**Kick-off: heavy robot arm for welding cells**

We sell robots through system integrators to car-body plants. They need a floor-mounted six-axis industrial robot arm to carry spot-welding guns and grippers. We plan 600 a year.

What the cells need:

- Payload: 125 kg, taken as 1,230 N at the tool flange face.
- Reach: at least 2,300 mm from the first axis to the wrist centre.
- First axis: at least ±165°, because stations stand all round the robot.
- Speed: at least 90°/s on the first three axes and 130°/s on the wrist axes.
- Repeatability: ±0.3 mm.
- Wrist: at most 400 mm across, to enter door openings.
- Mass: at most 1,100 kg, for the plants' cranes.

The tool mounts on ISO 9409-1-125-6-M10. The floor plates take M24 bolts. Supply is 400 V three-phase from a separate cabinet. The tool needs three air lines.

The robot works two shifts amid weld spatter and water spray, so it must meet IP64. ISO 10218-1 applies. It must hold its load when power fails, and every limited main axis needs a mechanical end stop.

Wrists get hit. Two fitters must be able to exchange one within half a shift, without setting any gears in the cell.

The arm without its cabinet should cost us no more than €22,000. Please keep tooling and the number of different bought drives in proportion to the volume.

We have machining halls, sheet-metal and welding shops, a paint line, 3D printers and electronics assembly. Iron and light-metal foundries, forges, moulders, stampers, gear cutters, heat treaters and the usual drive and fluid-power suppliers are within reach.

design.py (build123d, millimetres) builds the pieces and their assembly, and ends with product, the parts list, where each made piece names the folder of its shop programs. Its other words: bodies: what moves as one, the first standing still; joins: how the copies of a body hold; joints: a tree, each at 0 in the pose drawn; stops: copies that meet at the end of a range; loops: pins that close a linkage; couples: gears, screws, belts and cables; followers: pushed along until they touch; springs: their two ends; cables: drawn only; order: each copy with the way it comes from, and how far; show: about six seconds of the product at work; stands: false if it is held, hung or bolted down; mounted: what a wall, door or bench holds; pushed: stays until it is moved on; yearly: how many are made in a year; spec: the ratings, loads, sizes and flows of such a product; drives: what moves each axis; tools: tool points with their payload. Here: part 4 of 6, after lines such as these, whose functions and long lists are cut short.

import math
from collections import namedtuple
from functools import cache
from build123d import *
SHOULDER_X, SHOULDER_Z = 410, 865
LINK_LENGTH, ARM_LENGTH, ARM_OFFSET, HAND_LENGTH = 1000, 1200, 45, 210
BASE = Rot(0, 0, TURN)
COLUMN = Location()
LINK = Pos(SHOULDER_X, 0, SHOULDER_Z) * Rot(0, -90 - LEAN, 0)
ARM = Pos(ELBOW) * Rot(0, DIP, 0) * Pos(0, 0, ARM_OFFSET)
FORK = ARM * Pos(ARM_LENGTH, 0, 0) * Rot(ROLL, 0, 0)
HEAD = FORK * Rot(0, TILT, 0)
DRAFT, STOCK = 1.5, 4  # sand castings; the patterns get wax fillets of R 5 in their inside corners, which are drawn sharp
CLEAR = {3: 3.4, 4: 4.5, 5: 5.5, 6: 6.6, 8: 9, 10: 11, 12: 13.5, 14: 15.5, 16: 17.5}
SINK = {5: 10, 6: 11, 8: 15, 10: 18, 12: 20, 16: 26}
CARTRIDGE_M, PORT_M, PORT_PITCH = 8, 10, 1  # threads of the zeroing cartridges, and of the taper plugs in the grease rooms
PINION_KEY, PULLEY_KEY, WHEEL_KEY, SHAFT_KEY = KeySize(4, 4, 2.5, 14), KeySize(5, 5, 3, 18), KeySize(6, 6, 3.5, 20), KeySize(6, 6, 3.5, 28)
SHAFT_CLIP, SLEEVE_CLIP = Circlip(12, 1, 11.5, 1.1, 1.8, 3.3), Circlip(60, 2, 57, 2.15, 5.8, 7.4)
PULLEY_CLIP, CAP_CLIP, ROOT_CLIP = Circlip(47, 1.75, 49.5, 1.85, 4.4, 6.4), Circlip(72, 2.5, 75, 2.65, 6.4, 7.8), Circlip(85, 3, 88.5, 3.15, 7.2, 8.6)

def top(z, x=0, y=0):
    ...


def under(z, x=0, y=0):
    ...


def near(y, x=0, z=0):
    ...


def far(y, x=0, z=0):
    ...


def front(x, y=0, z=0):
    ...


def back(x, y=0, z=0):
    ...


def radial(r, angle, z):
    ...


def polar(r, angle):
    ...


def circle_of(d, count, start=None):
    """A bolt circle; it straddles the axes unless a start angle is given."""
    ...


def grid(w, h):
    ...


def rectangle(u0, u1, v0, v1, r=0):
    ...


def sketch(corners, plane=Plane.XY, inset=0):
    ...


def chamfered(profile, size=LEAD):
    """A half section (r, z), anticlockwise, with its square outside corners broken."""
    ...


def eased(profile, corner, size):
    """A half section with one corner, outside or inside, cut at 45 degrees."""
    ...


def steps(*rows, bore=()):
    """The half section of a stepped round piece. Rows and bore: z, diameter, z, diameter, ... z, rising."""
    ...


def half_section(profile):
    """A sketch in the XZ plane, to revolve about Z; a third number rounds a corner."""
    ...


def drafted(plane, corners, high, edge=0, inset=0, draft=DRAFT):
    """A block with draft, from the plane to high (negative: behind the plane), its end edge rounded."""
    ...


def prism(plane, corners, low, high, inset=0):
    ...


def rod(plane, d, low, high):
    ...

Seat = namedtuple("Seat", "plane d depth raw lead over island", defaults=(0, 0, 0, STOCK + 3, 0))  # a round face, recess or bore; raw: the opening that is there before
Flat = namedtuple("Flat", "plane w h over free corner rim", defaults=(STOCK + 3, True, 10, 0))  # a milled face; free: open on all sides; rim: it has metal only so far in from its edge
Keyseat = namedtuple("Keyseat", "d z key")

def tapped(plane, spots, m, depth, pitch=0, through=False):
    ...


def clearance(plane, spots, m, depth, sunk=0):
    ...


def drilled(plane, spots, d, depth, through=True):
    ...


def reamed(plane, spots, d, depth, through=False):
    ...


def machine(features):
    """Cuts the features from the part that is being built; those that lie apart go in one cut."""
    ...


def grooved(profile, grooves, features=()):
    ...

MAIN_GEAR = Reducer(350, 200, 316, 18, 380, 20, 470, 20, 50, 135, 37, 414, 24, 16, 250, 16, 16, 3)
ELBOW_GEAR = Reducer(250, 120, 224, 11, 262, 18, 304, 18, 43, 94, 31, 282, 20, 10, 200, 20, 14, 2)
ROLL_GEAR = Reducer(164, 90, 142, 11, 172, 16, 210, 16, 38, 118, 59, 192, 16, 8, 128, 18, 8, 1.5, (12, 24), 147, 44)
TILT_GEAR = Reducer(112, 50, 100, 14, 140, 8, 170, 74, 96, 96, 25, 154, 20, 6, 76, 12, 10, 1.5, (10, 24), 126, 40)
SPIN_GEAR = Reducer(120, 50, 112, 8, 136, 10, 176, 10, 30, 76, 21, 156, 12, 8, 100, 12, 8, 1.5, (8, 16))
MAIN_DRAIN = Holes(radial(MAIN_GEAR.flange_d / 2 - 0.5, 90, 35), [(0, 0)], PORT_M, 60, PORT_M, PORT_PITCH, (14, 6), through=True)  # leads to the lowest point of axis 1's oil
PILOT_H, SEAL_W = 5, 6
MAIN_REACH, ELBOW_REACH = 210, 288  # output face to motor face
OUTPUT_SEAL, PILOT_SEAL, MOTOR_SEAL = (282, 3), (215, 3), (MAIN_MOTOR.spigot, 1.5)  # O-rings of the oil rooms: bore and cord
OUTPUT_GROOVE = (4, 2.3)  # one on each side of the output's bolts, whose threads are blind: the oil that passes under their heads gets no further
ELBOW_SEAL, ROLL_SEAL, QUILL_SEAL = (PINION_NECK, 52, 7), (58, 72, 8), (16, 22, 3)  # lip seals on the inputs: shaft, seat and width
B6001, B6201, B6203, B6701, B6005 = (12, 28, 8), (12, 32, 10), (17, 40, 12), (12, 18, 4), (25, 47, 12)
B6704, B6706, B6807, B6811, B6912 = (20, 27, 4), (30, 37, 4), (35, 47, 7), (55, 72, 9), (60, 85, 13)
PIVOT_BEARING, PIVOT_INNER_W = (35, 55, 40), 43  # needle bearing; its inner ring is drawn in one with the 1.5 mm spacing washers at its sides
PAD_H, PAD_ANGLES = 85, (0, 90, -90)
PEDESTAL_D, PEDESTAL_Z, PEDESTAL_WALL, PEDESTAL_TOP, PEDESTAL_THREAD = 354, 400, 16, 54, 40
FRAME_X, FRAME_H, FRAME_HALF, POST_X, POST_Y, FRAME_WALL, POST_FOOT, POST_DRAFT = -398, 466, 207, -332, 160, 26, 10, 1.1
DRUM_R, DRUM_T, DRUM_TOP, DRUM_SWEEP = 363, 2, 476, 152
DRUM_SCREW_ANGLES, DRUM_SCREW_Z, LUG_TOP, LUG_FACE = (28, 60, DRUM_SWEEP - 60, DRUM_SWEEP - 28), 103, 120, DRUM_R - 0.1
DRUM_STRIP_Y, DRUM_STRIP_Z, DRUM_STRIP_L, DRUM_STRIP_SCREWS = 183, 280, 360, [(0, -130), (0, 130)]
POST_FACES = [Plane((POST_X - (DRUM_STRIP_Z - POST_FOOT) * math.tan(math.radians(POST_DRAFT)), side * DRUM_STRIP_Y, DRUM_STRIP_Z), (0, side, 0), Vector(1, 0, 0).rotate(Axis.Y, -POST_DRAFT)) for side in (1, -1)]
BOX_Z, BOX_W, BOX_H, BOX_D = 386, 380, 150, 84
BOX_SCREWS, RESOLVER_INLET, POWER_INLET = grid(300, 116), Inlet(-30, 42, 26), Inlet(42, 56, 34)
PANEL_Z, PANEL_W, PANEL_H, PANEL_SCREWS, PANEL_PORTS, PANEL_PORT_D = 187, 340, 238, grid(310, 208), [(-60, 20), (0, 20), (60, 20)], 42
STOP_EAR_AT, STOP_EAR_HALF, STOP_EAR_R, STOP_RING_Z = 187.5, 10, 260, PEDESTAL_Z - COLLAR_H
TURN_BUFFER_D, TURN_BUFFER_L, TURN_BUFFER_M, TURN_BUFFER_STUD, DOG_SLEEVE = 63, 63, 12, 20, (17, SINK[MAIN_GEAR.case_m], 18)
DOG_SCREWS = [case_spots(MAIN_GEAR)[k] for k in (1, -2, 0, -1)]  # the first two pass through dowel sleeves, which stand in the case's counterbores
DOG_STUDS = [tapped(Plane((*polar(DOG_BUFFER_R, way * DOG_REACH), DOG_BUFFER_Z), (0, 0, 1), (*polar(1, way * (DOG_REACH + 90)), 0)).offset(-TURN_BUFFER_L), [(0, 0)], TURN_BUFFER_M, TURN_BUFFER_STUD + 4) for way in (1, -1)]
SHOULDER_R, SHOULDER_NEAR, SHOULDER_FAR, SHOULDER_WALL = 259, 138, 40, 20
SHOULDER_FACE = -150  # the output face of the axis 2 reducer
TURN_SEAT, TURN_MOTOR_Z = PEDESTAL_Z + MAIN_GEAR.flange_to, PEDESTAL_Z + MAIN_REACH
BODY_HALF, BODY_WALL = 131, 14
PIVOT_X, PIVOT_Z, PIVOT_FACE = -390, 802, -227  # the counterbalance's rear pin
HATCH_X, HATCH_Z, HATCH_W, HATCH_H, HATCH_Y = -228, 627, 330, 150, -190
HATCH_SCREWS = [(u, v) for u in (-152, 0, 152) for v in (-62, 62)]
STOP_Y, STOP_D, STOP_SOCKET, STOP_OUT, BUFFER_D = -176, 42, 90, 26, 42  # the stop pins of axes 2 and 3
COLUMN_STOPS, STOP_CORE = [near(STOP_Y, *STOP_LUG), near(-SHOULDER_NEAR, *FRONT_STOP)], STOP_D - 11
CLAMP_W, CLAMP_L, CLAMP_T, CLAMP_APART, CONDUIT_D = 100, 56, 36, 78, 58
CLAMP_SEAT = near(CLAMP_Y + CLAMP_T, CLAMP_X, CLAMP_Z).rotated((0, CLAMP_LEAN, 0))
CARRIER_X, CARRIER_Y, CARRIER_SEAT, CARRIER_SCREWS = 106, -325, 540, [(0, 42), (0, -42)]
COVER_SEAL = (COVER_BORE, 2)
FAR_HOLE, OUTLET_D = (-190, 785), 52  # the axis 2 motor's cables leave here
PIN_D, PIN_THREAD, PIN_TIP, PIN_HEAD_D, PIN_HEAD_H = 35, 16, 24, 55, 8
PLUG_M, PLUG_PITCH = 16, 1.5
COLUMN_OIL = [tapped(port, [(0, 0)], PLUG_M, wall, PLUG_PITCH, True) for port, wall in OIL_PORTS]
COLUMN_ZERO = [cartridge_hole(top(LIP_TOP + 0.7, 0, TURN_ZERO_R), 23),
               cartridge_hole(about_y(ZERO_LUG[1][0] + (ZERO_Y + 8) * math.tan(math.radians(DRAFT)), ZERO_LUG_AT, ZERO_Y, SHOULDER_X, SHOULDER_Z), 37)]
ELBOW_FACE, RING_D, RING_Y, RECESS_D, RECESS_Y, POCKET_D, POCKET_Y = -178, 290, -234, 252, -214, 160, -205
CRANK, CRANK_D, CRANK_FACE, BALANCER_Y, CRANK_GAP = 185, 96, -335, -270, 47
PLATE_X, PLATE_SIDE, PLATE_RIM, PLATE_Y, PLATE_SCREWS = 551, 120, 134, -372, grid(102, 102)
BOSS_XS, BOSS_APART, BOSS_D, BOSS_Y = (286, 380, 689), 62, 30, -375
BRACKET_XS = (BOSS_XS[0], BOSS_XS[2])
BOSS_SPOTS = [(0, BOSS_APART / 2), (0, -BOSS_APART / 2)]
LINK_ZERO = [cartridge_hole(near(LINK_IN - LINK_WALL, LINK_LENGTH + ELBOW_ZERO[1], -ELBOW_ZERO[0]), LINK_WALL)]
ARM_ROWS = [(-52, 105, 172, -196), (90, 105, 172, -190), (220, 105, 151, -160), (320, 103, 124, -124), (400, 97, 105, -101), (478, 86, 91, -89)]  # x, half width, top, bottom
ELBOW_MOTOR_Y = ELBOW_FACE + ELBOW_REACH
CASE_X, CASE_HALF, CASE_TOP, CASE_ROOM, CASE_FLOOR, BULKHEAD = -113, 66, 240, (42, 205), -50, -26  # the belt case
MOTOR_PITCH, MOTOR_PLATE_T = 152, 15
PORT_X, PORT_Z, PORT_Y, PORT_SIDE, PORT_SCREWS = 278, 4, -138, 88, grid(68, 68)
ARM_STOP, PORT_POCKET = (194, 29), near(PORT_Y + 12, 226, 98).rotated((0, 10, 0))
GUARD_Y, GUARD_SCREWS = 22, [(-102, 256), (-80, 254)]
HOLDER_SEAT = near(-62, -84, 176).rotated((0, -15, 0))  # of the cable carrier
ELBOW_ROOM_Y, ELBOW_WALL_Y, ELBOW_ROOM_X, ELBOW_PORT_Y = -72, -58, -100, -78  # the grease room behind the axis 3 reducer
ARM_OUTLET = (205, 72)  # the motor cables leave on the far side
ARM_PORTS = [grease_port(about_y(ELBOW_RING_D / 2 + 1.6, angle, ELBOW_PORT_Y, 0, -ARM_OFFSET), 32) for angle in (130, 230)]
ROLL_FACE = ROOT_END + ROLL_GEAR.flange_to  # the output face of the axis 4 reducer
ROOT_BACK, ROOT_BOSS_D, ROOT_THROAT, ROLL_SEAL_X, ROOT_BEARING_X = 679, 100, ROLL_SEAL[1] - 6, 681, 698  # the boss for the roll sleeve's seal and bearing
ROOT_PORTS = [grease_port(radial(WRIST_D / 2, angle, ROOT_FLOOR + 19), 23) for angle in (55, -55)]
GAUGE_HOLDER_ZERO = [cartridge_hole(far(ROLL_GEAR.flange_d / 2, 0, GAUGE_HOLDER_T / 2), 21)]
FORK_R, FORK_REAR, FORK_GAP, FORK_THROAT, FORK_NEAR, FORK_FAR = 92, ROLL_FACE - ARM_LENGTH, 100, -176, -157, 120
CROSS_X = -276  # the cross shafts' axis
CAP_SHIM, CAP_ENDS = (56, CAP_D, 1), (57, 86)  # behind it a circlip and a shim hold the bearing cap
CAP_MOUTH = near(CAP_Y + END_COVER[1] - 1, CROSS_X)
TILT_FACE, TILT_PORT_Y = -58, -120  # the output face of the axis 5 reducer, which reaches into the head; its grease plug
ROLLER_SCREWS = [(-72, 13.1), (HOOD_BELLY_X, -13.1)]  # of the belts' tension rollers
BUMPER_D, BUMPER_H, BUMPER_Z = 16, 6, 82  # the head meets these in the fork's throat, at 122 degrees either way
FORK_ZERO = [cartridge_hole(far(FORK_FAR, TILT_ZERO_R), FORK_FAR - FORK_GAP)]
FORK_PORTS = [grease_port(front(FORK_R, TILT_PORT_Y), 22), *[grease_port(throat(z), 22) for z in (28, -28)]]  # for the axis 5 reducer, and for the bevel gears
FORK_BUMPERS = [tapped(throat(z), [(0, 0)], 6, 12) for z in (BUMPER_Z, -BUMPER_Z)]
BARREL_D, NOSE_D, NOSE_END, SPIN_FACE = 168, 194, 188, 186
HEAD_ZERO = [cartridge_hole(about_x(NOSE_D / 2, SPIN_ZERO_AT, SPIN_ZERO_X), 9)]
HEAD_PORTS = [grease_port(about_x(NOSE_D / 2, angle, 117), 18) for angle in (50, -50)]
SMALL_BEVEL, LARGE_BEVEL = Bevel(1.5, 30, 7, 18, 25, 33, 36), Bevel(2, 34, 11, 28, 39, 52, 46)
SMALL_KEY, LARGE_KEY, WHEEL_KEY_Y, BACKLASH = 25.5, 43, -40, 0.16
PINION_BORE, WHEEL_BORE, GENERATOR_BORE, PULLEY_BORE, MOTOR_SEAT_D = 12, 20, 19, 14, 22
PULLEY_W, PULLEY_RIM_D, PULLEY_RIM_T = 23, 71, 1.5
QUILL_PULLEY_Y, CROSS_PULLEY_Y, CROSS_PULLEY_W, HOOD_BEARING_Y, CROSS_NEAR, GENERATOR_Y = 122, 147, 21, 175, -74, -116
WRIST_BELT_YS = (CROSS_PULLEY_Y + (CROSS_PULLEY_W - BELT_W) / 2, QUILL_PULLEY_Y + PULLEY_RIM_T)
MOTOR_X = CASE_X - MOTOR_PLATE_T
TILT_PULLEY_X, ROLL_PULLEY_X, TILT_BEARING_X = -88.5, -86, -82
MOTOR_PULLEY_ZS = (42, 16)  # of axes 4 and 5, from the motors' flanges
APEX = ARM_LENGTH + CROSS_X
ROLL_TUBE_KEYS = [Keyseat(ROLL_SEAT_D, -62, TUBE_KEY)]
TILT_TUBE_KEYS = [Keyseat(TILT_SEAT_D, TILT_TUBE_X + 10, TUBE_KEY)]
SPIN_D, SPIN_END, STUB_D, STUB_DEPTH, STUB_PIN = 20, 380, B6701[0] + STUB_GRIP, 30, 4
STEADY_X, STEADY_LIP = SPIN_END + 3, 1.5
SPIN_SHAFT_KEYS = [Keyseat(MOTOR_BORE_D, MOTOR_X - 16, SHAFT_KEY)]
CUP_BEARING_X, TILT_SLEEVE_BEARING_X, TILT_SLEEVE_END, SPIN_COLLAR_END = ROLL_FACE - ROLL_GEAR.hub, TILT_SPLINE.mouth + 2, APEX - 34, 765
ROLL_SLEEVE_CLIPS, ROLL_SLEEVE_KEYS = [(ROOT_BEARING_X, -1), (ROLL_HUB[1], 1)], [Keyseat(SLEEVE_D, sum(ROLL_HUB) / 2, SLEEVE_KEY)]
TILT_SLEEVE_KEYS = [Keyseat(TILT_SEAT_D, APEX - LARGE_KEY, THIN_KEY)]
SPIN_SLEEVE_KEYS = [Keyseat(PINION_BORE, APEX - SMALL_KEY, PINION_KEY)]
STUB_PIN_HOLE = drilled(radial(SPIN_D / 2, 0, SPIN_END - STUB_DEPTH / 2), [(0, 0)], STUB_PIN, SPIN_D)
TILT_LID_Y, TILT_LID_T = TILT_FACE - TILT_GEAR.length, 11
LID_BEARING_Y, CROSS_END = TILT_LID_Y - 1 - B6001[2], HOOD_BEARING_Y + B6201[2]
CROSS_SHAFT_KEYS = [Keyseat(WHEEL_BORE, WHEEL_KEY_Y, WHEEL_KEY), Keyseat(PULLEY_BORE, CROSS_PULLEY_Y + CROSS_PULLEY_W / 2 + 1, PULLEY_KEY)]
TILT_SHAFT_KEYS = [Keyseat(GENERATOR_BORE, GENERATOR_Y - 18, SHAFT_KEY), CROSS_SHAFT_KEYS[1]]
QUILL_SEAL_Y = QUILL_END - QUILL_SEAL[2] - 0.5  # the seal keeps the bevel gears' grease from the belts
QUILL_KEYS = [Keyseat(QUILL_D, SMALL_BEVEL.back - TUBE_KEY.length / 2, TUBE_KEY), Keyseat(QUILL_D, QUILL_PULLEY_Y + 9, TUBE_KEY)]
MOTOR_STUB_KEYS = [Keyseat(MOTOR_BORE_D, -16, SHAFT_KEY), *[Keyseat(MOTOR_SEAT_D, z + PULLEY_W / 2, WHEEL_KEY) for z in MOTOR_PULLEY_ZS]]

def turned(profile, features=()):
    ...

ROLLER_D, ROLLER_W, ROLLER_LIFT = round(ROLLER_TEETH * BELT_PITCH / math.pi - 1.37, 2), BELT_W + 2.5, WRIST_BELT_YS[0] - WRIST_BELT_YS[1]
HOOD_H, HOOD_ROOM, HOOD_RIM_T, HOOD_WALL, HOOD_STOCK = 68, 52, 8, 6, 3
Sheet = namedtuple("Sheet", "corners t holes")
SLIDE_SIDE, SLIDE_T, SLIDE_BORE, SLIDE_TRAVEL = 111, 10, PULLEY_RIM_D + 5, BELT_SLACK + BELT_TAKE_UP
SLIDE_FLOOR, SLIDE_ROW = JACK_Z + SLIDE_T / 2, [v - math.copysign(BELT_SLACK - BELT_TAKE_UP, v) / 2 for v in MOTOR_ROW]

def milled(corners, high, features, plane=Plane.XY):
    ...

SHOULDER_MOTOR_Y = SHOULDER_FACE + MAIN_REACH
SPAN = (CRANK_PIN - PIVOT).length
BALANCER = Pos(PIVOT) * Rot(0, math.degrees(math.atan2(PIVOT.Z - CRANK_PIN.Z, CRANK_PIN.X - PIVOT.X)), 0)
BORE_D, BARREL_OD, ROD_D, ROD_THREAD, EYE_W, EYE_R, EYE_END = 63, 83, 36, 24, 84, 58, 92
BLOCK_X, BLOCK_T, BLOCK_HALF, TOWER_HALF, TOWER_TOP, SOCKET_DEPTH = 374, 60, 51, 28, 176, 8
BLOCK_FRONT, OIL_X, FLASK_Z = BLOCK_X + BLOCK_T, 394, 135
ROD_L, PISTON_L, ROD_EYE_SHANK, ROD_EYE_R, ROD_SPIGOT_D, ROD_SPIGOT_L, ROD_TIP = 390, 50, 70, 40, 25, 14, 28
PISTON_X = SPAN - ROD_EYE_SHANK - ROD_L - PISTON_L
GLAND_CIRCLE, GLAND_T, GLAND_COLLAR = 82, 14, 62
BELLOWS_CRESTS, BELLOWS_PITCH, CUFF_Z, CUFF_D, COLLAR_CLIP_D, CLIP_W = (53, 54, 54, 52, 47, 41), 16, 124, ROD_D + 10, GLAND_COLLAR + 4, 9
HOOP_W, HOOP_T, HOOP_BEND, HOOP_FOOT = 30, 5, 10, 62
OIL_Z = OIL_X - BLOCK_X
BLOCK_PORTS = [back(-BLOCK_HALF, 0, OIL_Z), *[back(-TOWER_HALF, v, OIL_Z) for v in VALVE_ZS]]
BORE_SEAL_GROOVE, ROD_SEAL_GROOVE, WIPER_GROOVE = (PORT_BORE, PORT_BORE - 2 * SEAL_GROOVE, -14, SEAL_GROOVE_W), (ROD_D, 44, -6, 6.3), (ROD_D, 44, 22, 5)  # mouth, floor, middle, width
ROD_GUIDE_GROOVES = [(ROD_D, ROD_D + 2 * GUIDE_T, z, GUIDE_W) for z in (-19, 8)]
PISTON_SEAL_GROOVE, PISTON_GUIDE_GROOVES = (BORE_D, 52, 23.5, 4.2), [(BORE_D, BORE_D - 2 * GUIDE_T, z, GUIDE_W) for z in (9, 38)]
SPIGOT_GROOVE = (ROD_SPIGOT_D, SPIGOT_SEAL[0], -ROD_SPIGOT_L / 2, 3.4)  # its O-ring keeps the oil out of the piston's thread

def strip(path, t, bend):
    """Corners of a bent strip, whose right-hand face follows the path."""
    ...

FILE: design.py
def make_taper_plug():
    with BuildPart() as plug:
        revolve(half_section(chamfered(steps(-8, PORT_M, 0))), Axis.Z)
        with BuildSketch():
            RegularPolygon(7 / 2, 6, major_radius=False)
        extrude(amount=4.5)
    return plug.part


def make_bumper():
    return turned(chamfered(steps(-10, 6, 0, BUMPER_D, BUMPER_H)))


def make_fitting(m, reach, flats, *rows):
    """A screwed-in part: its thread, a hexagon, and round steps above it."""
    with BuildPart() as fitting:
        revolve(half_section(chamfered(steps(-reach, m, *rows))), Axis.Z)
        with BuildSketch():
            RegularPolygon(flats / 2, 6, major_radius=False)
        extrude(amount=rows[0])
    return fitting.part


def make_oil_plug():
    with BuildPart() as plug:
        revolve(half_section(chamfered(steps(-12, PLUG_M, 0, 21, 3))), Axis.Z)
        with BuildSketch(top(3)):
            RegularPolygon(17 / 2, 6, major_radius=False)
        extrude(amount=6)
    return plug.part


def make_lock_nut():
    with BuildPart() as nut:
        with BuildSketch():
            RegularPolygon(12, 6, major_radius=False)
            Circle(PLUG_M / 2, mode=Mode.SUBTRACT)
        extrude(amount=LOCK_NUT_H)
    return nut.part


def make_gauge():
    with BuildPart() as gauge:
        add(make_fitting(PLUG_M, 10, 19, 8, 63, 32))
        add(rod(top(30), 56, 0, 3), mode=Mode.SUBTRACT)
    return gauge.part


# ================================================================ guards, boxes and cable holders
DRUM_GAP = 0.3  # half the degrees between the halves, at the front


def make_drum_half():
    with BuildPart() as drum:
        revolve(half_section(steps(PAD_H + 1, 2 * (DRUM_R + DRUM_T), DRUM_TOP, bore=(PAD_H + 1, 2 * DRUM_R, DRUM_TOP))), Axis.Z, DRUM_SWEEP - 2 * DRUM_GAP)
        machine([clearance(radial(DRUM_R + DRUM_T, a - DRUM_GAP, DRUM_SCREW_Z), [(0, 0)], 6, DRUM_T) for a in DRUM_SCREW_ANGLES])
    return drum.part


DRUM_STRIP_PATH, DRUM_STRIP_BEND = [(-15, 24), (-15, 0), (10, 0)], 2
DRUM_STRIP_HOLES = [clearance(top(DRUM_T), DRUM_STRIP_SCREWS, 6, DRUM_T)]


def make_drum_strip():
    """Shuts the gap between a post and the drum."""
    return milled(strip(DRUM_STRIP_PATH, DRUM_T, DRUM_STRIP_BEND), DRUM_STRIP_L, DRUM_STRIP_HOLES, near(DRUM_STRIP_L / 2))


BOX_FLOOR, LID_T, GASKET_T, GASKET_SQUEEZED = 8, 3, 2, 1.6
LID_W, LID_H = BOX_W / 2 - 4, BOX_H - 6
LID_XS, LID_SCREWS = (-BOX_W / 4 + 0.5, BOX_W / 4 - 0.5), grid(LID_W - 16, LID_H - 16)
CHAMBER = [(u * a, v * b, 8) for u, v, order in ((1, 1, 1), (-1, 1, -1), (-1, -1, 1), (1, -1, -1)) for a, b in ((LID_W / 2 - 5, LID_H / 2 - 22), (LID_W / 2 - 22, LID_H / 2 - 5))[::order]]
BOARD_X, BOARD_W, BOARD_H, BOARD_T, BOARD_LIFT, BOARD_SCREWS = -118, 110, 100, 1.6, 8, grid(84, 90)
BOARD_Z, BOARD_PLUG_PITCH, BOARD_INLET_U, BOARD_INLET_VS = BOX_FLOOR + BOARD_LIFT, 15.5, -38, (-30, -6, 30)
RECEPTACLES, RECEPTACLE_M, SIDE_X = [(-34, 42), (-6, 62), (34, 44)], 20, BOX_W / 2 - 2.5
POWER_Z, POWER_SCREWS, POWER_PAD_X, POWER_PAD_Y = 45, grid(130, 32), 70, 74  # two Han 24 B bulkhead housings, in the far end and the underside
POWER_FACES = [front(SIDE_X, 0, POWER_Z), far(POWER_PAD_Y, POWER_PAD_X, POWER_Z)]
EARTH_SPOT, EARTH_LUG_T = (110, -44), 1
BOX_CUTS = [Flat(under(0), BOX_W + 10, BOX_H + 10), Flat(top(BOX_D), BOX_W + 10, BOX_H + 10),
            *[Seat(top(BOX_FLOOR, inlet.x), inlet.d, BOX_FLOOR + 0.5, over=2) for inlet in (RESOLVER_INLET, POWER_INLET)],
            clearance(top(BOX_FLOOR), BOX_SCREWS, 6, BOX_FLOOR), tapped(top(BOX_FLOOR, BOARD_X), BOARD_SCREWS, 3, BOX_FLOOR, through=True),
            *[tapped(top(BOX_D, x), LID_SCREWS, 4, 11) for x in LID_XS],
            Flat(back(-SIDE_X, 0, BOX_D / 2), BOX_H + 20, BOX_D + 20), tapped(back(-SIDE_X), [(y, -z) for y, z in RECEPTACLES], RECEPTACLE_M, 9, 1.5, True),
            Flat(front(SIDE_X, 0, BOX_D / 2), BOX_H + 20, BOX_D + 20), Flat(far(POWER_PAD_Y, 0, BOX_D / 2), BOX_W + 10, BOX_D + 10),
            *[cut for face in POWER_FACES for cut in (Flat(face.offset(-21), 112, 36, 22, False), tapped(face, POWER_SCREWS, 4, 9))],
            tapped(top(BOX_FLOOR), [EARTH_SPOT], 6, BOX_FLOOR, through=True)]


def box_casting():
    with BuildPart() as box:
        add(drafted(top(-3), rectangle(-BOX_W / 2 - 2, BOX_W / 2 + 2, -BOX_H / 2, BOX_H / 2, 8), BOX_D + 6))
        add(drafted(top(-3, POWER_PAD_X), rectangle(-76, 76, BOX_H / 2 - 8, POWER_PAD_Y + STOCK, 3), POWER_Z + 28))
        for x in LID_XS:
            add(drafted(top(BOX_D + 4, x), CHAMBER, BOX_FLOOR - BOX_D - 4, 3), mode=Mode.SUBTRACT)
        add(drafted(top(BOX_FLOOR - 1, POWER_PAD_X + POWER_SCREWS[0][0]), rectangle(-7, 7, POWER_PAD_Y - 15, POWER_PAD_Y - 3, 3), POWER_Z + 16))  # behind the socket's outer screws
    return box.part


def make_connector_box():
    with BuildPart() as box:
        add(box_casting())
        machine(BOX_CUTS)
    return box.part


LID = Sheet(rectangle(-LID_W / 2, LID_W / 2, -LID_H / 2, LID_H / 2, 5), LID_T, [clearance(top(LID_T), LID_SCREWS, 4, LID_T)])
PANEL_T, LOCK_NUT_H, COUPLING_REACH, HATCH_PORTS = 4, 8, 14, [(26, 18), (-42, -22), (-112, -22)]
PANEL = Sheet(rectangle(-PANEL_W / 2, PANEL_W / 2, -PANEL_H / 2, PANEL_H / 2, 6), PANEL_T, [clearance(top(PANEL_T), PANEL_SCREWS, 6, PANEL_T), drilled(top(PANEL_T), PANEL_PORTS, PLUG_M + 0.5, PANEL_T)])
HATCH = Sheet(rectangle(-HATCH_W / 2, HATCH_W / 2, -HATCH_H / 2, HATCH_H / 2, 10), PANEL_T, [clearance(top(PANEL_T), HATCH_SCREWS, 6, PANEL_T), drilled(top(PANEL_T), HATCH_PORTS, PLUG_M + 0.5, PANEL_T)])
LINK_PLATE = Sheet(rectangle(-PLATE_SIDE / 2, PLATE_SIDE / 2, -PLATE_SIDE / 2, PLATE_SIDE / 2, 10), LID_T, [clearance(top(LID_T), PLATE_SCREWS, 4, LID_T)])
GUARD = Sheet([(-180, 219, 4), (-132, 219, 4), (-132, 244, 4), (-66, 244, 4), (-64, 264, 6), (-118, 296, 20), (-166, 322, 8), (-179, 316, 8), (-183, 280, 30)], PANEL_T, [clearance(top(PANEL_T), GUARD_SCREWS, 6, PANEL_T)])


def make_box_lid():
    return milled(*LID)


def make_lid_gasket():
    with BuildPart() as gasket:
        add(milled(LID.corners, GASKET_T, [clearance(top(GASKET_T), LID_SCREWS, 4, GASKET_T)]))
        extrude(sketch(CHAMBER), GASKET_T, mode=Mode.SUBTRACT)
    return gasket.part


def make_base_panel():
    return milled(*PANEL)


def make_column_hatch():
    return milled(*HATCH)


def make_link_plate():
    return milled(*LINK_PLATE)


def make_cable_guard():
    return milled(*GUARD)


BRACKET_W, BRACKET_T, BRACKET_BEND, BRACKET_HALF, BRACKET_EAR, BRACKET_ANGLE, NOTCH_W, NOTCH_L, NOTCH_APART = 28, 3, 3, 46, 26, 45, 4, 14, 11
BRACKET_TIP = (BRACKET_HALF + polar(BRACKET_EAR, BRACKET_ANGLE)[0], polar(BRACKET_EAR, BRACKET_ANGLE)[1])
BRACKET_PATH = [(-BRACKET_TIP[0], BRACKET_TIP[1]), (-BRACKET_HALF, 0), (BRACKET_HALF, 0), BRACKET_TIP]
BRACKET_HOLES = [clearance(top(BRACKET_T), [(v, 0) for _, v in BOSS_SPOTS], 6, BRACKET_T)]


def make_carrier_bracket():
    with BuildPart() as bracket:
        extrude(sketch(strip(BRACKET_PATH, BRACKET_T, BRACKET_BEND), near(BRACKET_W / 2)), BRACKET_W)
        ear = top(BRACKET_TIP[1], BRACKET_TIP[0]).rotated((0, -BRACKET_ANGLE, 0))
        with PolarLocations(0, 2):  # notches for the carrier's straps
            add([prism(ear, rectangle(-NOTCH_L, 1, v - NOTCH_W / 2, v + NOTCH_W / 2), -1, BRACKET_T + 1) for v in (NOTCH_APART / 2, -NOTCH_APART / 2)], mode=Mode.SUBTRACT)
        machine(BRACKET_HOLES)
    return bracket.part


CLAMP = rectangle(-CLAMP_W / 2, CLAMP_W / 2, -CLAMP_L / 2, CLAMP_L / 2, 5)
CONDUIT_GRIP = CONDUIT_D - 1  # clamp and flange bite into the conduit's ribs
CLAMP_SCREWS = [(CLAMP_APART / 2, 0), (-CLAMP_APART / 2, 0)]
CLAMP_CUTS = [*[Flat(top(CLAMP_T - 3, 0, v), 56, 20, 4, False) for v in (-13, 13)], clearance(top(CLAMP_T), CLAMP_SCREWS, 8, CLAMP_T), Seat(far(CLAMP_L / 2), CONDUIT_GRIP, CLAMP_L + 0.5, lead=1, over=1)]
PORT_T, PORT_H, PORT_COLLAR = 8, 30, 70
PORT = rectangle(-PORT_SIDE / 2, PORT_SIDE / 2, -PORT_SIDE / 2, PORT_SIDE / 2, 10)
PORT_CUTS = [Seat(top(PORT_T), 130, over=PORT_H - PORT_T + 1, island=PORT_COLLAR), Seat(top(PORT_H), CONDUIT_GRIP, PORT_H + 0.5, lead=1, over=1), clearance(top(PORT_T), PORT_SCREWS, 6, PORT_T)]
CARTRIDGE_H, CARTRIDGE_TIP = 16, 10
ZERO_CARTRIDGE = chamfered(steps(-CARTRIDGE_TIP, CARTRIDGE_M, 0, 16, CARTRIDGE_H - 6, 13, CARTRIDGE_H))
ZERO_GROOVES = [(CARTRIDGE_M, 6.2, -1.25, 2.5)]
ZERO_HOLES = [reamed(top(CARTRIDGE_H), [(0, 0)], 4, CARTRIDGE_H + CARTRIDGE_TIP, True)]  # guides the gauge's stylus onto the next link; the axis is at its zero where that dips deepest into the notch


def make_conduit_clamp():
    return milled(CLAMP, CLAMP_T, CLAMP_CUTS)


def make_conduit_flange():
    return milled(PORT, PORT_H, PORT_CUTS)


def make_zeroing_cartridge():
    return grooved(ZERO_CARTRIDGE, ZERO_GROOVES, ZERO_HOLES)


def make_resolver_board():
    return milled(rectangle(-BOARD_W / 2, BOARD_W / 2, -BOARD_H / 2, BOARD_H / 2), BOARD_T, [drilled(top(BOARD_T), BOARD_SCREWS, 3.2, BOARD_T)])


def make_power_socket():
    with BuildPart() as socket:
        extrude(sketch(rectangle(-70, 70, -21.5, 21.5, 4)), 4)
        extrude(sketch(rectangle(-60, 60, -21.5, 21.5, 5)), 29)
        extrude(sketch(rectangle(-53, 53, -16, 16, 10)), -20)
        extrude(sketch(rectangle(-55, 55, -17, 17, 3), top(29)), -14, mode=Mode.SUBTRACT)
        machine([clearance(top(4), POWER_SCREWS, 4, 4)])
    return socket.part


MAIN_CABLE_D, WRIST_CABLE_D, RESOLVER_CABLE_D, SIGNAL_CABLE_D = 14, 9.5, 6, 4
POWER_CABLES, RESOLVER_CABLES = [MAIN_CABLE_D] * 3 + [WRIST_CABLE_D] * 3, [RESOLVER_CABLE_D] * 6
INSERT_L, GROMMET_BORE = 20, 36


def make_cable_insert(inlet, cables):
    """A slit rubber plug that seals and grips six cables where they leave the connector box."""
    return turned(chamfered(steps(-INSERT_L, inlet.d + 1.6, 0), 1), [drilled(top(0), [at], d, INSERT_L) for at, d in zip(circle_of(inlet.circle, 6, 0), cables)])


def make_grommet():
    return turned(chamfered(steps(-12, OUTLET_D + 1.2, 0, OUTLET_D + 8, 3, bore=(-12, GROMMET_BORE, 3)), 1))


def make_earth_lug():
    with BuildPart() as lug:
        add([rod(top(0), 12, 0, EARTH_LUG_T), prism(top(0), rectangle(0, 12, -2.5, 2.5), 0, EARTH_LUG_T), rod(front(10, z=3), 6, 0, 9)])
        machine([clearance(top(EARTH_LUG_T), [(0, 0)], 6, EARTH_LUG_T)])
    return lug.part


# Peak torque presses on a stop of axis 2 with 41 kN, 560 MPa in the pin's nose, and on that of axis 3 with 53 kN, 610 MPa. A crash at speed bends the nose, at 93 and 105 kN,
# with 150 and 165 MPa in the casting round the socket, which breaks at 230; the pin is then drawn and changed.
SHOULDER_NOSE, ELBOW_NOSE, STOP_GRIP, BUFFER_WEB, BUFFER_L = 25, 28, 0.03, 3, 34
STOP_PIN_HOLE = tapped(top(STOP_OUT), [(0, 0)], 8, 16)  # for the buffer's screw, and to draw the pin
HOLDER_W, HOLDER_L, HOLDER_AXIS, HOLDER_GAP = 24, 108, 48, 1
HOLDER_HOLES = [clearance(top(HOLDER_AXIS), CARRIER_SCREWS, 8, HOLDER_AXIS)]


def stop_pin_profile(nose):
    return chamfered(eased(steps(-STOP_SOCKET, STOP_D + STOP_GRIP, 0, nose, STOP_OUT), (nose / 2, 0), 1), 1)


def make_stop_pin():
    return turned(stop_pin_profile(SHOULDER_NOSE), [STOP_PIN_HOLE])


def make_elbow_stop_pin():
    return turned(stop_pin_profile(ELBOW_NOSE), [STOP_PIN_HOLE])


def make_buffer(nose):
    return turned(chamfered(steps(0, BUFFER_D, BUFFER_L, bore=(0, nose - 0.8, STOP_OUT, CLEAR[8], STOP_OUT + BUFFER_WEB, SINK[8], BUFFER_L)), 1))


def make_carrier_clamp():
    """One of two like halves; z = 0 is the carrier's axis."""
    with BuildPart() as half:
        extrude(sketch(rectangle(-HOLDER_W / 2, HOLDER_W / 2, -HOLDER_L / 2, HOLDER_L / 2, 4), top(HOLDER_GAP / 2)), HOLDER_AXIS - HOLDER_GAP / 2)
        add(rod(front(0), CARRIER_D, -HOLDER_W, HOLDER_W), mode=Mode.SUBTRACT)
        machine(HOLDER_HOLES)
    return half.part


COUPLING_XS, COUPLING_L, UNION_X, UNION_L, THIN_HOSE_D, THICK_HOSE_D = (-88, -10, 36), 42, -54, 54, 10, 14


def make_union(bore, length, flats):
    """A straight hose fitting with a union nut at each end. It hangs in its hose, which is drawn running through it"""
    nut = round(length * 0.3)
    with BuildPart() as union:
        revolve(half_section(chamfered(steps(0, flats - 3, length, bore=(0, bore, length)))), Axis.Z)
        for z in (3, length - 3 - nut):
            with BuildSketch(top(z)):
                RegularPolygon(flats / 2, 6, major_radius=False)
                Circle(bore / 2, mode=Mode.SUBTRACT)
            extrude(amount=nut)
    return union.part


def spot(frame, x=0, y=0, z=0):
    return (frame * Pos(x, y, z)).position


def way(frame, x=0, y=0, z=1):
    return spot(frame, x, y, z) - frame.position


# ---------------------------------------------------------------- the segmented carrier for the tool's air lines
CARRIER_D, CARRIER_PITCH, CARRIER_RING, CARRIER_WALL, CARRIER_BALL, CARRIER_BEND = 68, 39.76, 19, 5, 14, 32
HOSE_SPOTS = [(18, 6), (18, -6), (-18, 0)]  # in its two chambers
HOLDERS = [("column", Pos(CARRIER_X, CARRIER_Y, CARRIER_SEAT + HOLDER_AXIS)), ("forearm", ARM * Location(HOLDER_SEAT.offset(HOLDER_AXIS)))]

CARRIER_LOW = [(180, -348, 588), (203, -418, 580), (200, -474, 545), (182, -498, 482), (144, -502, 420), (86, -502, 386), (22, -502, 379), (-42, -502, 401), (-107, -500, 450), (-164, -488, 527),
               (-209, -466, 616), (-255, -438, 719), (-292, -410, 843), (-327, -385, 966), (-352, -350, 1105), (-362, -312, 1224), (-381, -268, 1335)]
CARRIER_HIGH = [(-76, -215, -238), (-150, -150, -176), (-192, -110, -85), (-196, -106, 5), (-178, -108, 100)]  # in the forearm's frame
CARRIER_END = [(-10, -102, 196), (52, -66, 214), (96, -5, 216), (136, 85, 206), (182, 190, 140), (250, 255, -50), (318, 262, -300), (372, 262, -505), (400, 262, -607)]


def carrier_run(points, leave, arrive):
    """The joints of the links along one free length."""
    path = Edge.make_spline(points, [leave, arrive], scale=False)
    links = round(path.length / CARRIER_PITCH)
    shares = [1 / links] * links
    for _ in range(3):  # a link is a chord, so it takes more of the path where that is curved
        joints = [path.position_at(min(sum(shares[:k]) / sum(shares), 1)) for k in range(links + 1)]
        shares = [share / (b - a).length for share, a, b in zip(shares, joints, joints[1:])]
    return joints


def link_frames(joints):
    """Each link is turned as little as can be from the one before."""
    side, frames = Vector(0, 1, 0), []
    for a, b in zip(joints, joints[1:]):
        side = (b - a).cross(side).cross(b - a).normalized()
        frames.append(Location(Plane((a + b) / 2, side, b - a)))
    return frames


(LOW_IN, LOW_OUT), (HIGH_IN, HIGH_OUT) = [[spot(at, side * CARRIER_PITCH / 2) for side in (-1, 1)] for _, at in HOLDERS]
CARRIER_SPAN = carrier_run([LOW_OUT, *CARRIER_LOW, *[spot(ARM, *p) for p in CARRIER_HIGH], HIGH_IN], (LOW_OUT - LOW_IN).normalized(), (HIGH_OUT - HIGH_IN).normalized())
CARRIER_TAIL = carrier_run([HIGH_OUT, *[spot(ARM, *p) for p in CARRIER_END]], (HIGH_OUT - HIGH_IN).normalized(), Vector(0, 0, -1))
CARRIER_LINKS = link_frames([LOW_IN, *CARRIER_SPAN, *CARRIER_TAIL])
CARRIER_HINGES = [4, *range(12, 44, 2), 49]  # every link has a ball joint; it gives at these only, and in one plane


def carrier_body(link):
    passed = sum(link >= k for k in CARRIER_HINGES)
    return {0: "column", len(CARRIER_HINGES): "forearm"}.get(passed, f"carrier {passed}")


def make_carrier_link():
    half, ball = CARRIER_PITCH / 2, CARRIER_BALL / 2
    with BuildPart() as link:
        with BuildSketch():
            Circle(CARRIER_D / 2)
            Circle(CARRIER_D / 2 - CARRIER_WALL, mode=Mode.SUBTRACT)
            Rectangle(CARRIER_WALL, CARRIER_D - CARRIER_WALL)
        extrude(amount=CARRIER_RING / 2, both=True)
        revolve(half_section(steps(-half, ball - 2, -CARRIER_RING / 2 + 2, CARRIER_BALL + 6, half + 3.5)), Axis.Z)
        revolve(half_section([(ball + 3.5, half - 3), (ball + 4, half + 5), (ball + 0.4, half + 5)]), Axis.Z, mode=Mode.SUBTRACT)
        with Locations((0, 0, -half)):
            Sphere(ball)
        with Locations((0, 0, half)):
            Sphere(ball + 0.12, mode=Mode.SUBTRACT)
    return link.part


PROTECTOR_D, PROTECTOR_W, PROTECTED_LINK = 90, 18, 36


def make_protector():
    return turned([(CARRIER_D / 2, -PROTECTOR_W / 2), (PROTECTOR_D / 2, -PROTECTOR_W / 2, 6), (PROTECTOR_D / 2, PROTECTOR_W / 2, 6), (CARRIER_D / 2, PROTECTOR_W / 2)])


# ================================================================ where everything stands
def placed(frame, plane):
    return frame * Location(plane)


def shifted(frame, z):
    return frame * Pos(0, 0, z)


def key_name(size):
    return f"Key {size.w}x{size.h}x{size.length}"


def keyed(frame, seats):
    return [(key_name(seat.key), frame * Pos(seat.d / 2 - seat.key.depth, 0, seat.z)) for seat in seats]


def clipped(frame, clip, z, way):
    """A circlip lies on that flank of its groove which takes the load."""
    return shifted(frame, z + way * (clip.slot - clip.t) - clip.t * (way < 0))


def on_holes(body, frame, holes):
    return [(body, placed(frame, h.plane) * Pos(*s)) for h in holes for s in h.spots]


FLIP = Rot(180, 0, 0)
ON_ARM = placed(ARM, front(0))  # z along axis 4
ON_FORK = placed(FORK, front(-ARM_LENGTH))
ON_HEAD = placed(HEAD, front(0))
TILT_LINE = ON_FORK * Rot(0, 0, 180)  # the keys of each shaft look toward the mesh of its bevel gear
SPIN_LINE = ON_FORK
CROSS_LINE = placed(FORK, far(0, CROSS_X)) * Rot(0, 0, 180)
TILT_SHAFT_LINE = placed(FORK, far(0))
QUILL_LINE = placed(HEAD, far(0))
ON_BALANCER = placed(BALANCER, front(0))
MANIFOLD = shifted(ON_BALANCER, BLOCK_X)
ON_GLAND = shifted(ON_BALANCER, BLOCK_FRONT)
ON_ROD = shifted(ON_BALANCER, PISTON_X + PISTON_L)
REAR_EYE_AT = placed(BALANCER, near(EYE_W / 2))
HOOP_AT = placed(BALANCER, near(HOOP_W / 2))
PINS = [placed(COLUMN, near(PIVOT_FACE - 2 * PIVOT_INNER_W, PIVOT_X, PIVOT_Z)), placed(LINK, near(CRANK_FACE, 0, CRANK))]
BOX = placed(BASE, back(FRAME_X, z=BOX_Z))
PANEL_AT, HATCH_AT = placed(BASE, back(FRAME_X, z=PANEL_Z)), placed(COLUMN, near(HATCH_Y, HATCH_X, HATCH_Z))
BOARD_AT = placed(BOX, top(BOARD_Z, BOARD_X))
CLAMP_AT = placed(COLUMN, CLAMP_SEAT.offset(CLAMP_T))
PORT_AT = placed(ARM, near(PORT_Y, PORT_X, PORT_Z))
MOTOR_PLATE_AT, HOOD_AT = placed(ARM, back(CASE_X)), placed(FORK, far(FORK_FAR))
COVER_AT = placed(COLUMN, far(SHOULDER_FAR + 4, SHOULDER_X, SHOULDER_Z))
TILT_LID_AT = placed(FORK, near(TILT_LID_Y))
BUFFERS = [*[("column", placed(COLUMN, face)) for face in COLUMN_STOPS], ("forearm", placed(ARM, near(STOP_Y, *ARM_STOP)))]
CAP_AT, HOOD_COVER_AT = CROSS_LINE * FLIP, shifted(HOOD_AT, HOOD_H)
DOG_AT, GAUGE_HOLDER_AT = BASE * Pos(0, 0, PEDESTAL_Z + MAIN_GEAR.flange_from) * FLIP, shifted(ON_ARM, ROLL_FACE - ROLL_GEAR.flange_from)
QUILLS = [("cross quill", CROSS_LINE), ("head quill", QUILL_LINE)]
ROLLERS = [HOOD_AT * Pos(*at, lift) * Rot(0, 0, turn) for at, lift, turn in zip(ROLLER_SCREWS, (0, ROLLER_LIFT), (0, 180))]
EARTH_AT = placed(BOX, top(BOX_FLOOR, *EARTH_SPOT))
BRACKETS = [placed(LINK, near(BOSS_Y, x)) * Rot(0, 0, 90) for x in BRACKET_XS]
*COUPLINGS, UNION_AT = [placed(COLUMN, front(x, CARRIER_Y + u, CARRIER_SEAT + HOLDER_AXIS + v)) for xs, (u, v) in zip((COUPLING_XS, [UNION_X]), HOSE_SPOTS[1:]) for x in xs]
DRUMS = [BASE * Rot(0, 0, DRUM_GAP), BASE * Rot(0, 0, DRUM_GAP - DRUM_SWEEP)]

# Each reducer: its sizes, and body and frame of its case, its output and its input
Gearing = namedtuple("Gearing", "name gear case case_at output output_at input input_at")
MAIN_MOTORS = [("column", placed(COLUMN, under(TURN_MOTOR_Z)) * Rot(0, 0, 180)), ("column", placed(COLUMN, near(SHOULDER_MOTOR_Y, SHOULDER_X, SHOULDER_Z)) * Rot(0, 0, 180)),
               ("forearm", placed(ARM, near(ELBOW_MOTOR_Y, 0, -ARM_OFFSET)))]
WRIST_MOTORS = [("forearm", placed(ARM, front(MOTOR_X, 0, z))) for z in (MOTOR_PITCH, -MOTOR_PITCH, 0)]
MAIN_ROTORS = [(f"rotor {k + 1}", at) for k, (_, at) in enumerate(MAIN_MOTORS)]
WRIST_ROTORS = [("rotor 4", WRIST_MOTORS[0][1]), ("rotor 5", WRIST_MOTORS[1][1]), ("spin shaft", shifted(SPIN_LINE, MOTOR_X))]
GEARINGS = [
    Gearing("Main", MAIN_GEAR, "column", BASE * Pos(0, 0, PEDESTAL_Z), "base", BASE * Pos(0, 0, PEDESTAL_Z), "rotor 1", shifted(MAIN_MOTORS[0][1], MAIN_REACH) * FLIP),
    Gearing("Main", MAIN_GEAR, "column", placed(COLUMN, far(SHOULDER_FACE, SHOULDER_X, SHOULDER_Z)), "link arm", placed(LINK, far(SHOULDER_FACE)), "rotor 2", shifted(MAIN_MOTORS[1][1], MAIN_REACH) * FLIP),
    Gearing("Elbow", ELBOW_GEAR, "forearm", placed(ARM, far(ELBOW_FACE, 0, -ARM_OFFSET)), "link arm", placed(LINK, far(ELBOW_FACE, LINK_LENGTH)), "rotor 3", shifted(MAIN_MOTORS[2][1], ELBOW_REACH) * FLIP),
    Gearing("Roll", ROLL_GEAR, "forearm", shifted(ON_ARM, ROLL_FACE) * FLIP, "fork", shifted(ON_FORK, ROLL_FACE) * FLIP, "roll tube", shifted(ON_ARM, ROLL_FACE) * FLIP),
    Gearing("Tilt", TILT_GEAR, "fork", placed(FORK, near(TILT_FACE)), "head", placed(HEAD, near(TILT_FACE)), "tilt shaft", placed(FORK, near(TILT_FACE))),
    Gearing("Spin", SPIN_GEAR, "head", shifted(ON_HEAD, SPIN_FACE) * FLIP, "flange", shifted(ON_HEAD, SPIN_FACE) * FLIP, "spin input", shifted(ON_HEAD, SPIN_FACE) * FLIP)]

# Each piece's copies: body and place
PLACES = {
    "Base": [("base", BASE)], "Drum half": [("base", at) for at in DRUMS], "Drum strip": [("base", placed(BASE, face)) for face in POST_FACES],
    "Connector box": [("base", BOX)], "Box lid": [("base", placed(BOX, top(BOX_D + GASKET_SQUEEZED, x))) for x in LID_XS],
    "Lid gasket": [("base", placed(BOX, top(BOX_D, x))) for x in LID_XS], "Earth lug": [("base", EARTH_AT)],
    **{f"{kind} cable insert": [("base", BOX * Pos(inlet.x, 0, BOX_FLOOR))] for kind, inlet in (("Resolver", RESOLVER_INLET), ("Power", POWER_INLET))},
    "Grommet": [("column", placed(COLUMN, far(BODY_HALF, *FAR_HOLE))), ("forearm", placed(ARM, far(ARM_ROWS[2][1] + 0.5, *ARM_OUTLET)))],
    "Base panel": [("base", PANEL_AT)], "Resolver board": [("base", BOARD_AT)], "Board spacer": [("base", BOARD_AT * Pos(u, v, -BOARD_LIFT)) for u, v in BOARD_SCREWS],
    "Signal socket": [("base", placed(BOX, back(-SIDE_X, y, z))) for y, z in RECEPTACLES], "Power socket": [("base", placed(BOX, POWER_FACES[0]))], "Wrist power socket": [("base", placed(BOX, POWER_FACES[1]))],
    "Air coupling": [("base", PANEL_AT * Pos(u, v, PANEL_T)) for u, v in PANEL_PORTS] + [("column", HATCH_AT * Pos(u, v, PANEL_T)) for u, v in HATCH_PORTS],
    "Hose coupling": [("column", at) for at in COUPLINGS], "Hose union": [("column", UNION_AT)],
    "Column": [("column", COLUMN)], "Column hatch": [("column", HATCH_AT)], "Motor flange": [("column", COVER_AT)], "Conduit clamp": [("column", CLAMP_AT * FLIP), ("column", CLAMP_AT)],
    "Carrier clamp": [(body, at * turn) for body, at in HOLDERS for turn in (FLIP, Location())], "Carrier link": [(carrier_body(k), at) for k, at in enumerate(CARRIER_LINKS)],
    "Protector": [(carrier_body(PROTECTED_LINK), CARRIER_LINKS[PROTECTED_LINK])], "Stop pin": BUFFERS[:2], "Buffer": BUFFERS[:2], "Elbow stop pin": BUFFERS[2:], "Elbow buffer": BUFFERS[2:],
    "Stop ring": [("stop ring", BASE * Pos(0, 0, STOP_RING_Z))], "Stop dog": [("column", DOG_AT)], "Bumper": on_holes("fork", FORK, FORK_BUMPERS),
    "Turn buffer": on_holes("column", DOG_AT, DOG_STUDS), "Dowel sleeve": [("column", DOG_AT * Pos(*at, -DOG_SLEEVE[2] / 2)) for at in DOG_SCREWS[:2]],
    **{name: [(unit.output, shifted(unit.output_at, OUTPUT_GROOVE[1] - cord / 2)) for unit in GEARINGS[:2]] for name, (_, cord) in (("Output seal", OUTPUT_SEAL), ("Pilot seal", PILOT_SEAL))},
    "Flange seal": [("column", shifted(COVER_AT, -COVER_SEAL[1] / 2))],
    "Elbow shaft seal": [("forearm", placed(ARM, near(ELBOW_ROOM_Y + ELBOW_SEAL[2] + 1, 0, -ARM_OFFSET)))], "Roll shaft seal": [("forearm", shifted(ON_ARM, ROLL_SEAL_X))],
    "Quill seal": [(body, shifted(line, QUILL_SEAL_Y + QUILL_SEAL[2]) * FLIP) for body, line in QUILLS],
    "Taper plug": [(unit.case, placed(unit.case_at, MAIN_DRAIN.plane.offset(-MAIN_DRAIN.sink[1]))) for unit in GEARINGS[:2]]
    + on_holes("forearm", ARM, ARM_PORTS) + on_holes("forearm", ON_ARM, ROOT_PORTS) + on_holes("fork", FORK, FORK_PORTS) + on_holes("head", HEAD, HEAD_PORTS),
    "Motor seal": [(body, shifted(at, MOTOR_SEAL[1] / 2)) for body, at in MAIN_MOTORS[:2]],
    "Oil plug": on_holes("column", COLUMN, COLUMN_OIL) + [("cylinder", placed(MANIFOLD, far(TOWER_TOP, 0, OIL_Z)))], "Gauge holder": [("forearm", GAUGE_HOLDER_AT)],
    "Zeroing cartridge": on_holes("column", COLUMN, COLUMN_ZERO) + on_holes("link arm", LINK, LINK_ZERO) + on_holes("forearm", GAUGE_HOLDER_AT, GAUGE_HOLDER_ZERO)
    + on_holes("fork", FORK, FORK_ZERO) + on_holes("head", HEAD, HEAD_ZERO),
    "Motor slide": [("forearm", MOTOR_PLATE_AT * Rot(0, 0, turn) * Pos(0, MOTOR_PITCH, SLIDE_FLOOR - SLIDE_T)) for turn in (0, 180)],
    "Link arm": [("link arm", LINK)], "Link plate": [("link arm", placed(LINK, near(PLATE_Y, PLATE_X)))], "Carrier bracket": [("link arm", at) for at in BRACKETS],
    "Forearm": [("forearm", ARM)], "Motor plate": [("forearm", MOTOR_PLATE_AT)], "Conduit flange": [("forearm", PORT_AT)], "Cable guard": [("forearm", placed(ARM, near(GUARD_Y + PANEL_T)))],
    "Wrist neck": [("forearm", ON_ARM)], "Wrist root": [("forearm", ON_ARM)], "Wrist fork": [("fork", FORK)], "Belt hood": [("fork", HOOD_AT)], "Tilt lid": [("fork", TILT_LID_AT)],
    "Hood cover": [("fork", HOOD_COVER_AT)], "Hood ring": [("fork", shifted(TILT_SHAFT_LINE, CROSS_END))], "Wave spring": [("fork", shifted(CROSS_LINE, CROSS_END))],
    "Bearing cap": [("fork", CAP_AT)], "Cap shim": [("fork", shifted(CAP_AT, CAP_ENDS[1]))], "End cover": [("fork", placed(FORK, CAP_MOUTH))], "Swivel head": [("head", HEAD)], "Tool flange": [("flange", ON_HEAD)],
    "Bearing cartridge": [("fork", CROSS_LINE), ("head", QUILL_LINE)], "Quill": QUILLS,
    "Roll tube": [("roll tube", ON_ARM)], "Tilt tube": [("tilt tube", TILT_LINE)], "Spin shaft": [("spin shaft", SPIN_LINE)], "Spin stub": [("spin shaft", SPIN_LINE)],
    "Roll sleeve": [("roll tube", ON_ARM)], "Tilt sleeve": [("tilt tube", TILT_LINE)], "Spin sleeve": [("spin shaft", SPIN_LINE)],
    "Circlip 60": [("roll tube", clipped(ON_ARM, SLEEVE_CLIP, *at)) for at in ROLL_SLEEVE_CLIPS], "Circlip 85": [("forearm", clipped(ON_ARM, ROOT_CLIP, ROOT_BEARING_X + B6912[2], 1))],
    "Circlip 47": [("roll tube", clipped(ON_ARM, PULLEY_CLIP, TILT_BEARING_X, -1))], "Circlip 12": [("tilt shaft", clipped(TILT_SHAFT_LINE, SHAFT_CLIP, CROSS_END, 1))],
    "Circlip 72": [("fork", shifted(CAP_AT, CAP_ENDS[1] + CAP_SHIM[2]))],
    "Spring pin": [("spin shaft", placed(SPIN_LINE, STUB_PIN_HOLE.plane.offset(1 - SPIN_D)))], "Steady ring": [("tilt tube", shifted(TILT_LINE, STEADY_X))],
    "Cross shaft": [("cross shaft", CROSS_LINE)], "Tilt shaft": [("tilt shaft", TILT_SHAFT_LINE)],
    "Motor stub": WRIST_ROTORS[:2], "Motor pulley": [(body, shifted(at, z)) for (body, at), z in zip(WRIST_ROTORS, MOTOR_PULLEY_ZS)], "Pulley spacer": [("rotor 4", shifted(WRIST_ROTORS[0][1], MOTOR_PULLEY_ZS[1]))],
    "Roll pulley": [("roll tube", shifted(ON_ARM, ROLL_PULLEY_X))], "Tilt pulley": [("tilt tube", shifted(TILT_LINE, TILT_PULLEY_X) * FLIP)],
    "Quill pulley": [(body, shifted(line, QUILL_PULLEY_Y)) for body, line in QUILLS],
    "Cross pulley": [("cross shaft", shifted(CROSS_LINE, CROSS_PULLEY_Y)), ("tilt shaft", shifted(TILT_SHAFT_LINE, CROSS_PULLEY_Y))],
    "Belt spacer": [(body, shifted(line, CROSS_PULLEY_Y + CROSS_PULLEY_W)) for body, line in (("cross shaft", CROSS_LINE), ("tilt shaft", TILT_SHAFT_LINE))],
    "Motor belt": [("forearm", shifted(ON_ARM, MOTOR_X + z + PULLEY_RIM_T + 0.2) * Rot(0, 0, turn)) for z, turn in zip(MOTOR_PULLEY_ZS, (90, -90))],
    "Wrist belt": [("fork", placed(FORK, far(y, CROSS_X))) for y in WRIST_BELT_YS],
    "Tension roller": [("fork", at) for at in ROLLERS], "Roller spacer": [("fork", HOOD_AT * Pos(*ROLLER_SCREWS[1]))],
    "Large bevel pinion": [("tilt tube", shifted(TILT_LINE, APEX) * FLIP)], "Large bevel wheel": [("cross shaft", CROSS_LINE * FLIP)],
    "Small bevel pinion": [("spin shaft", shifted(SPIN_LINE, APEX) * FLIP), ("spin input", ON_HEAD)], "Small bevel wheel": QUILLS,
    "Stub spacer": [("spin shaft", shifted(SPIN_LINE, TILT_SLEEVE_END))], "Tube spacer": [("tilt tube", shifted(TILT_LINE, ROLL_FACE + PILOT_H))], "Cross spacer": [("cross shaft", shifted(CROSS_LINE, CROSS_NEAR + B6203[2]))],
    "Quill spacer": [(body, shifted(line, SMALL_BEVEL.back)) for body, line in QUILLS],
    "Rear eye": [("cylinder", REAR_EYE_AT)], "Cylinder barrel": [("cylinder", ON_BALANCER)], "Manifold": [("cylinder", MANIFOLD)], "Gland": [("cylinder", ON_GLAND)], "Guard hoop": [("cylinder", HOOP_AT)],
    "Accumulator": [("cylinder", placed(MANIFOLD, under(0, 0, FLASK_Z)))], "Gauge": [("cylinder", placed(MANIFOLD, BLOCK_PORTS[0]))], "Charging valve": [("cylinder", placed(MANIFOLD, BLOCK_PORTS[1]))],
    "Test coupling": [("cylinder", placed(MANIFOLD, port)) for port in BLOCK_PORTS[2:]], "Bellows": [("cylinder", ON_GLAND)], "Bellows cuff": [("rod", ON_GLAND)],
    "Collar clip": [("cylinder", shifted(ON_GLAND, GLAND_T + 2) * Rot(0, 0, 30))], "Cuff clip": [("rod", shifted(ON_GLAND, CUFF_Z + 12))],
    "Bore seal": [("cylinder", shifted(ON_GLAND, BORE_SEAL_GROOVE[2]))], "Rod seal": [("cylinder", shifted(ON_GLAND, ROD_SEAL_GROOVE[2]))], "Wiper": [("cylinder", shifted(ON_GLAND, WIPER_GROOVE[2]))],
    "Rod guide": [("cylinder", shifted(ON_GLAND, z)) for _, _, z, _ in ROD_GUIDE_GROOVES], "Piston guide": [("rod", shifted(ON_ROD, z - PISTON_L)) for _, _, z, _ in PISTON_GUIDE_GROOVES],
    "Piston seal": [("rod", shifted(ON_ROD, PISTON_SEAL_GROOVE[2] - PISTON_L))],
    "Spigot seal": [("rod", shifted(ON_ROD, SPIGOT_GROOVE[2]))], "Piston": [("rod", shifted(ON_ROD, -PISTON_L))], "Piston rod": [("rod", ON_ROD)], "Rod eye": [("rod", placed(BALANCER, near(PIVOT_BEARING[2] / 2, SPAN)))],
    "Rear pin": [("column", PINS[0])], "Crank pin": [("link arm", PINS[1])], "Grease nipple": [(body, shifted(at, PIN_HEAD_H)) for body, at in zip(("column", "link arm"), PINS)]}

KEYS = {"roll tube": keyed(ON_ARM, ROLL_TUBE_KEYS + ROLL_SLEEVE_KEYS), "tilt tube": keyed(TILT_LINE, TILT_TUBE_KEYS + TILT_SLEEVE_KEYS), "spin shaft": keyed(SPIN_LINE, SPIN_SHAFT_KEYS + SPIN_SLEEVE_KEYS),
        "cross shaft": keyed(CROSS_LINE, CROSS_SHAFT_KEYS), "tilt shaft": keyed(TILT_SHAFT_LINE, TILT_SHAFT_KEYS), "cross quill": keyed(CROSS_LINE, QUILL_KEYS), "head quill": keyed(QUILL_LINE, QUILL_KEYS),
        "spin input": keyed(ON_HEAD, [Keyseat(PINION_BORE, SMALL_KEY, PINION_KEY)]),
        **{body: keyed(at, [MOTOR_STUB_KEYS[0], seat]) for (body, at), seat in zip(WRIST_ROTORS, MOTOR_STUB_KEYS[1:])}}
KEY_COPIES = {}
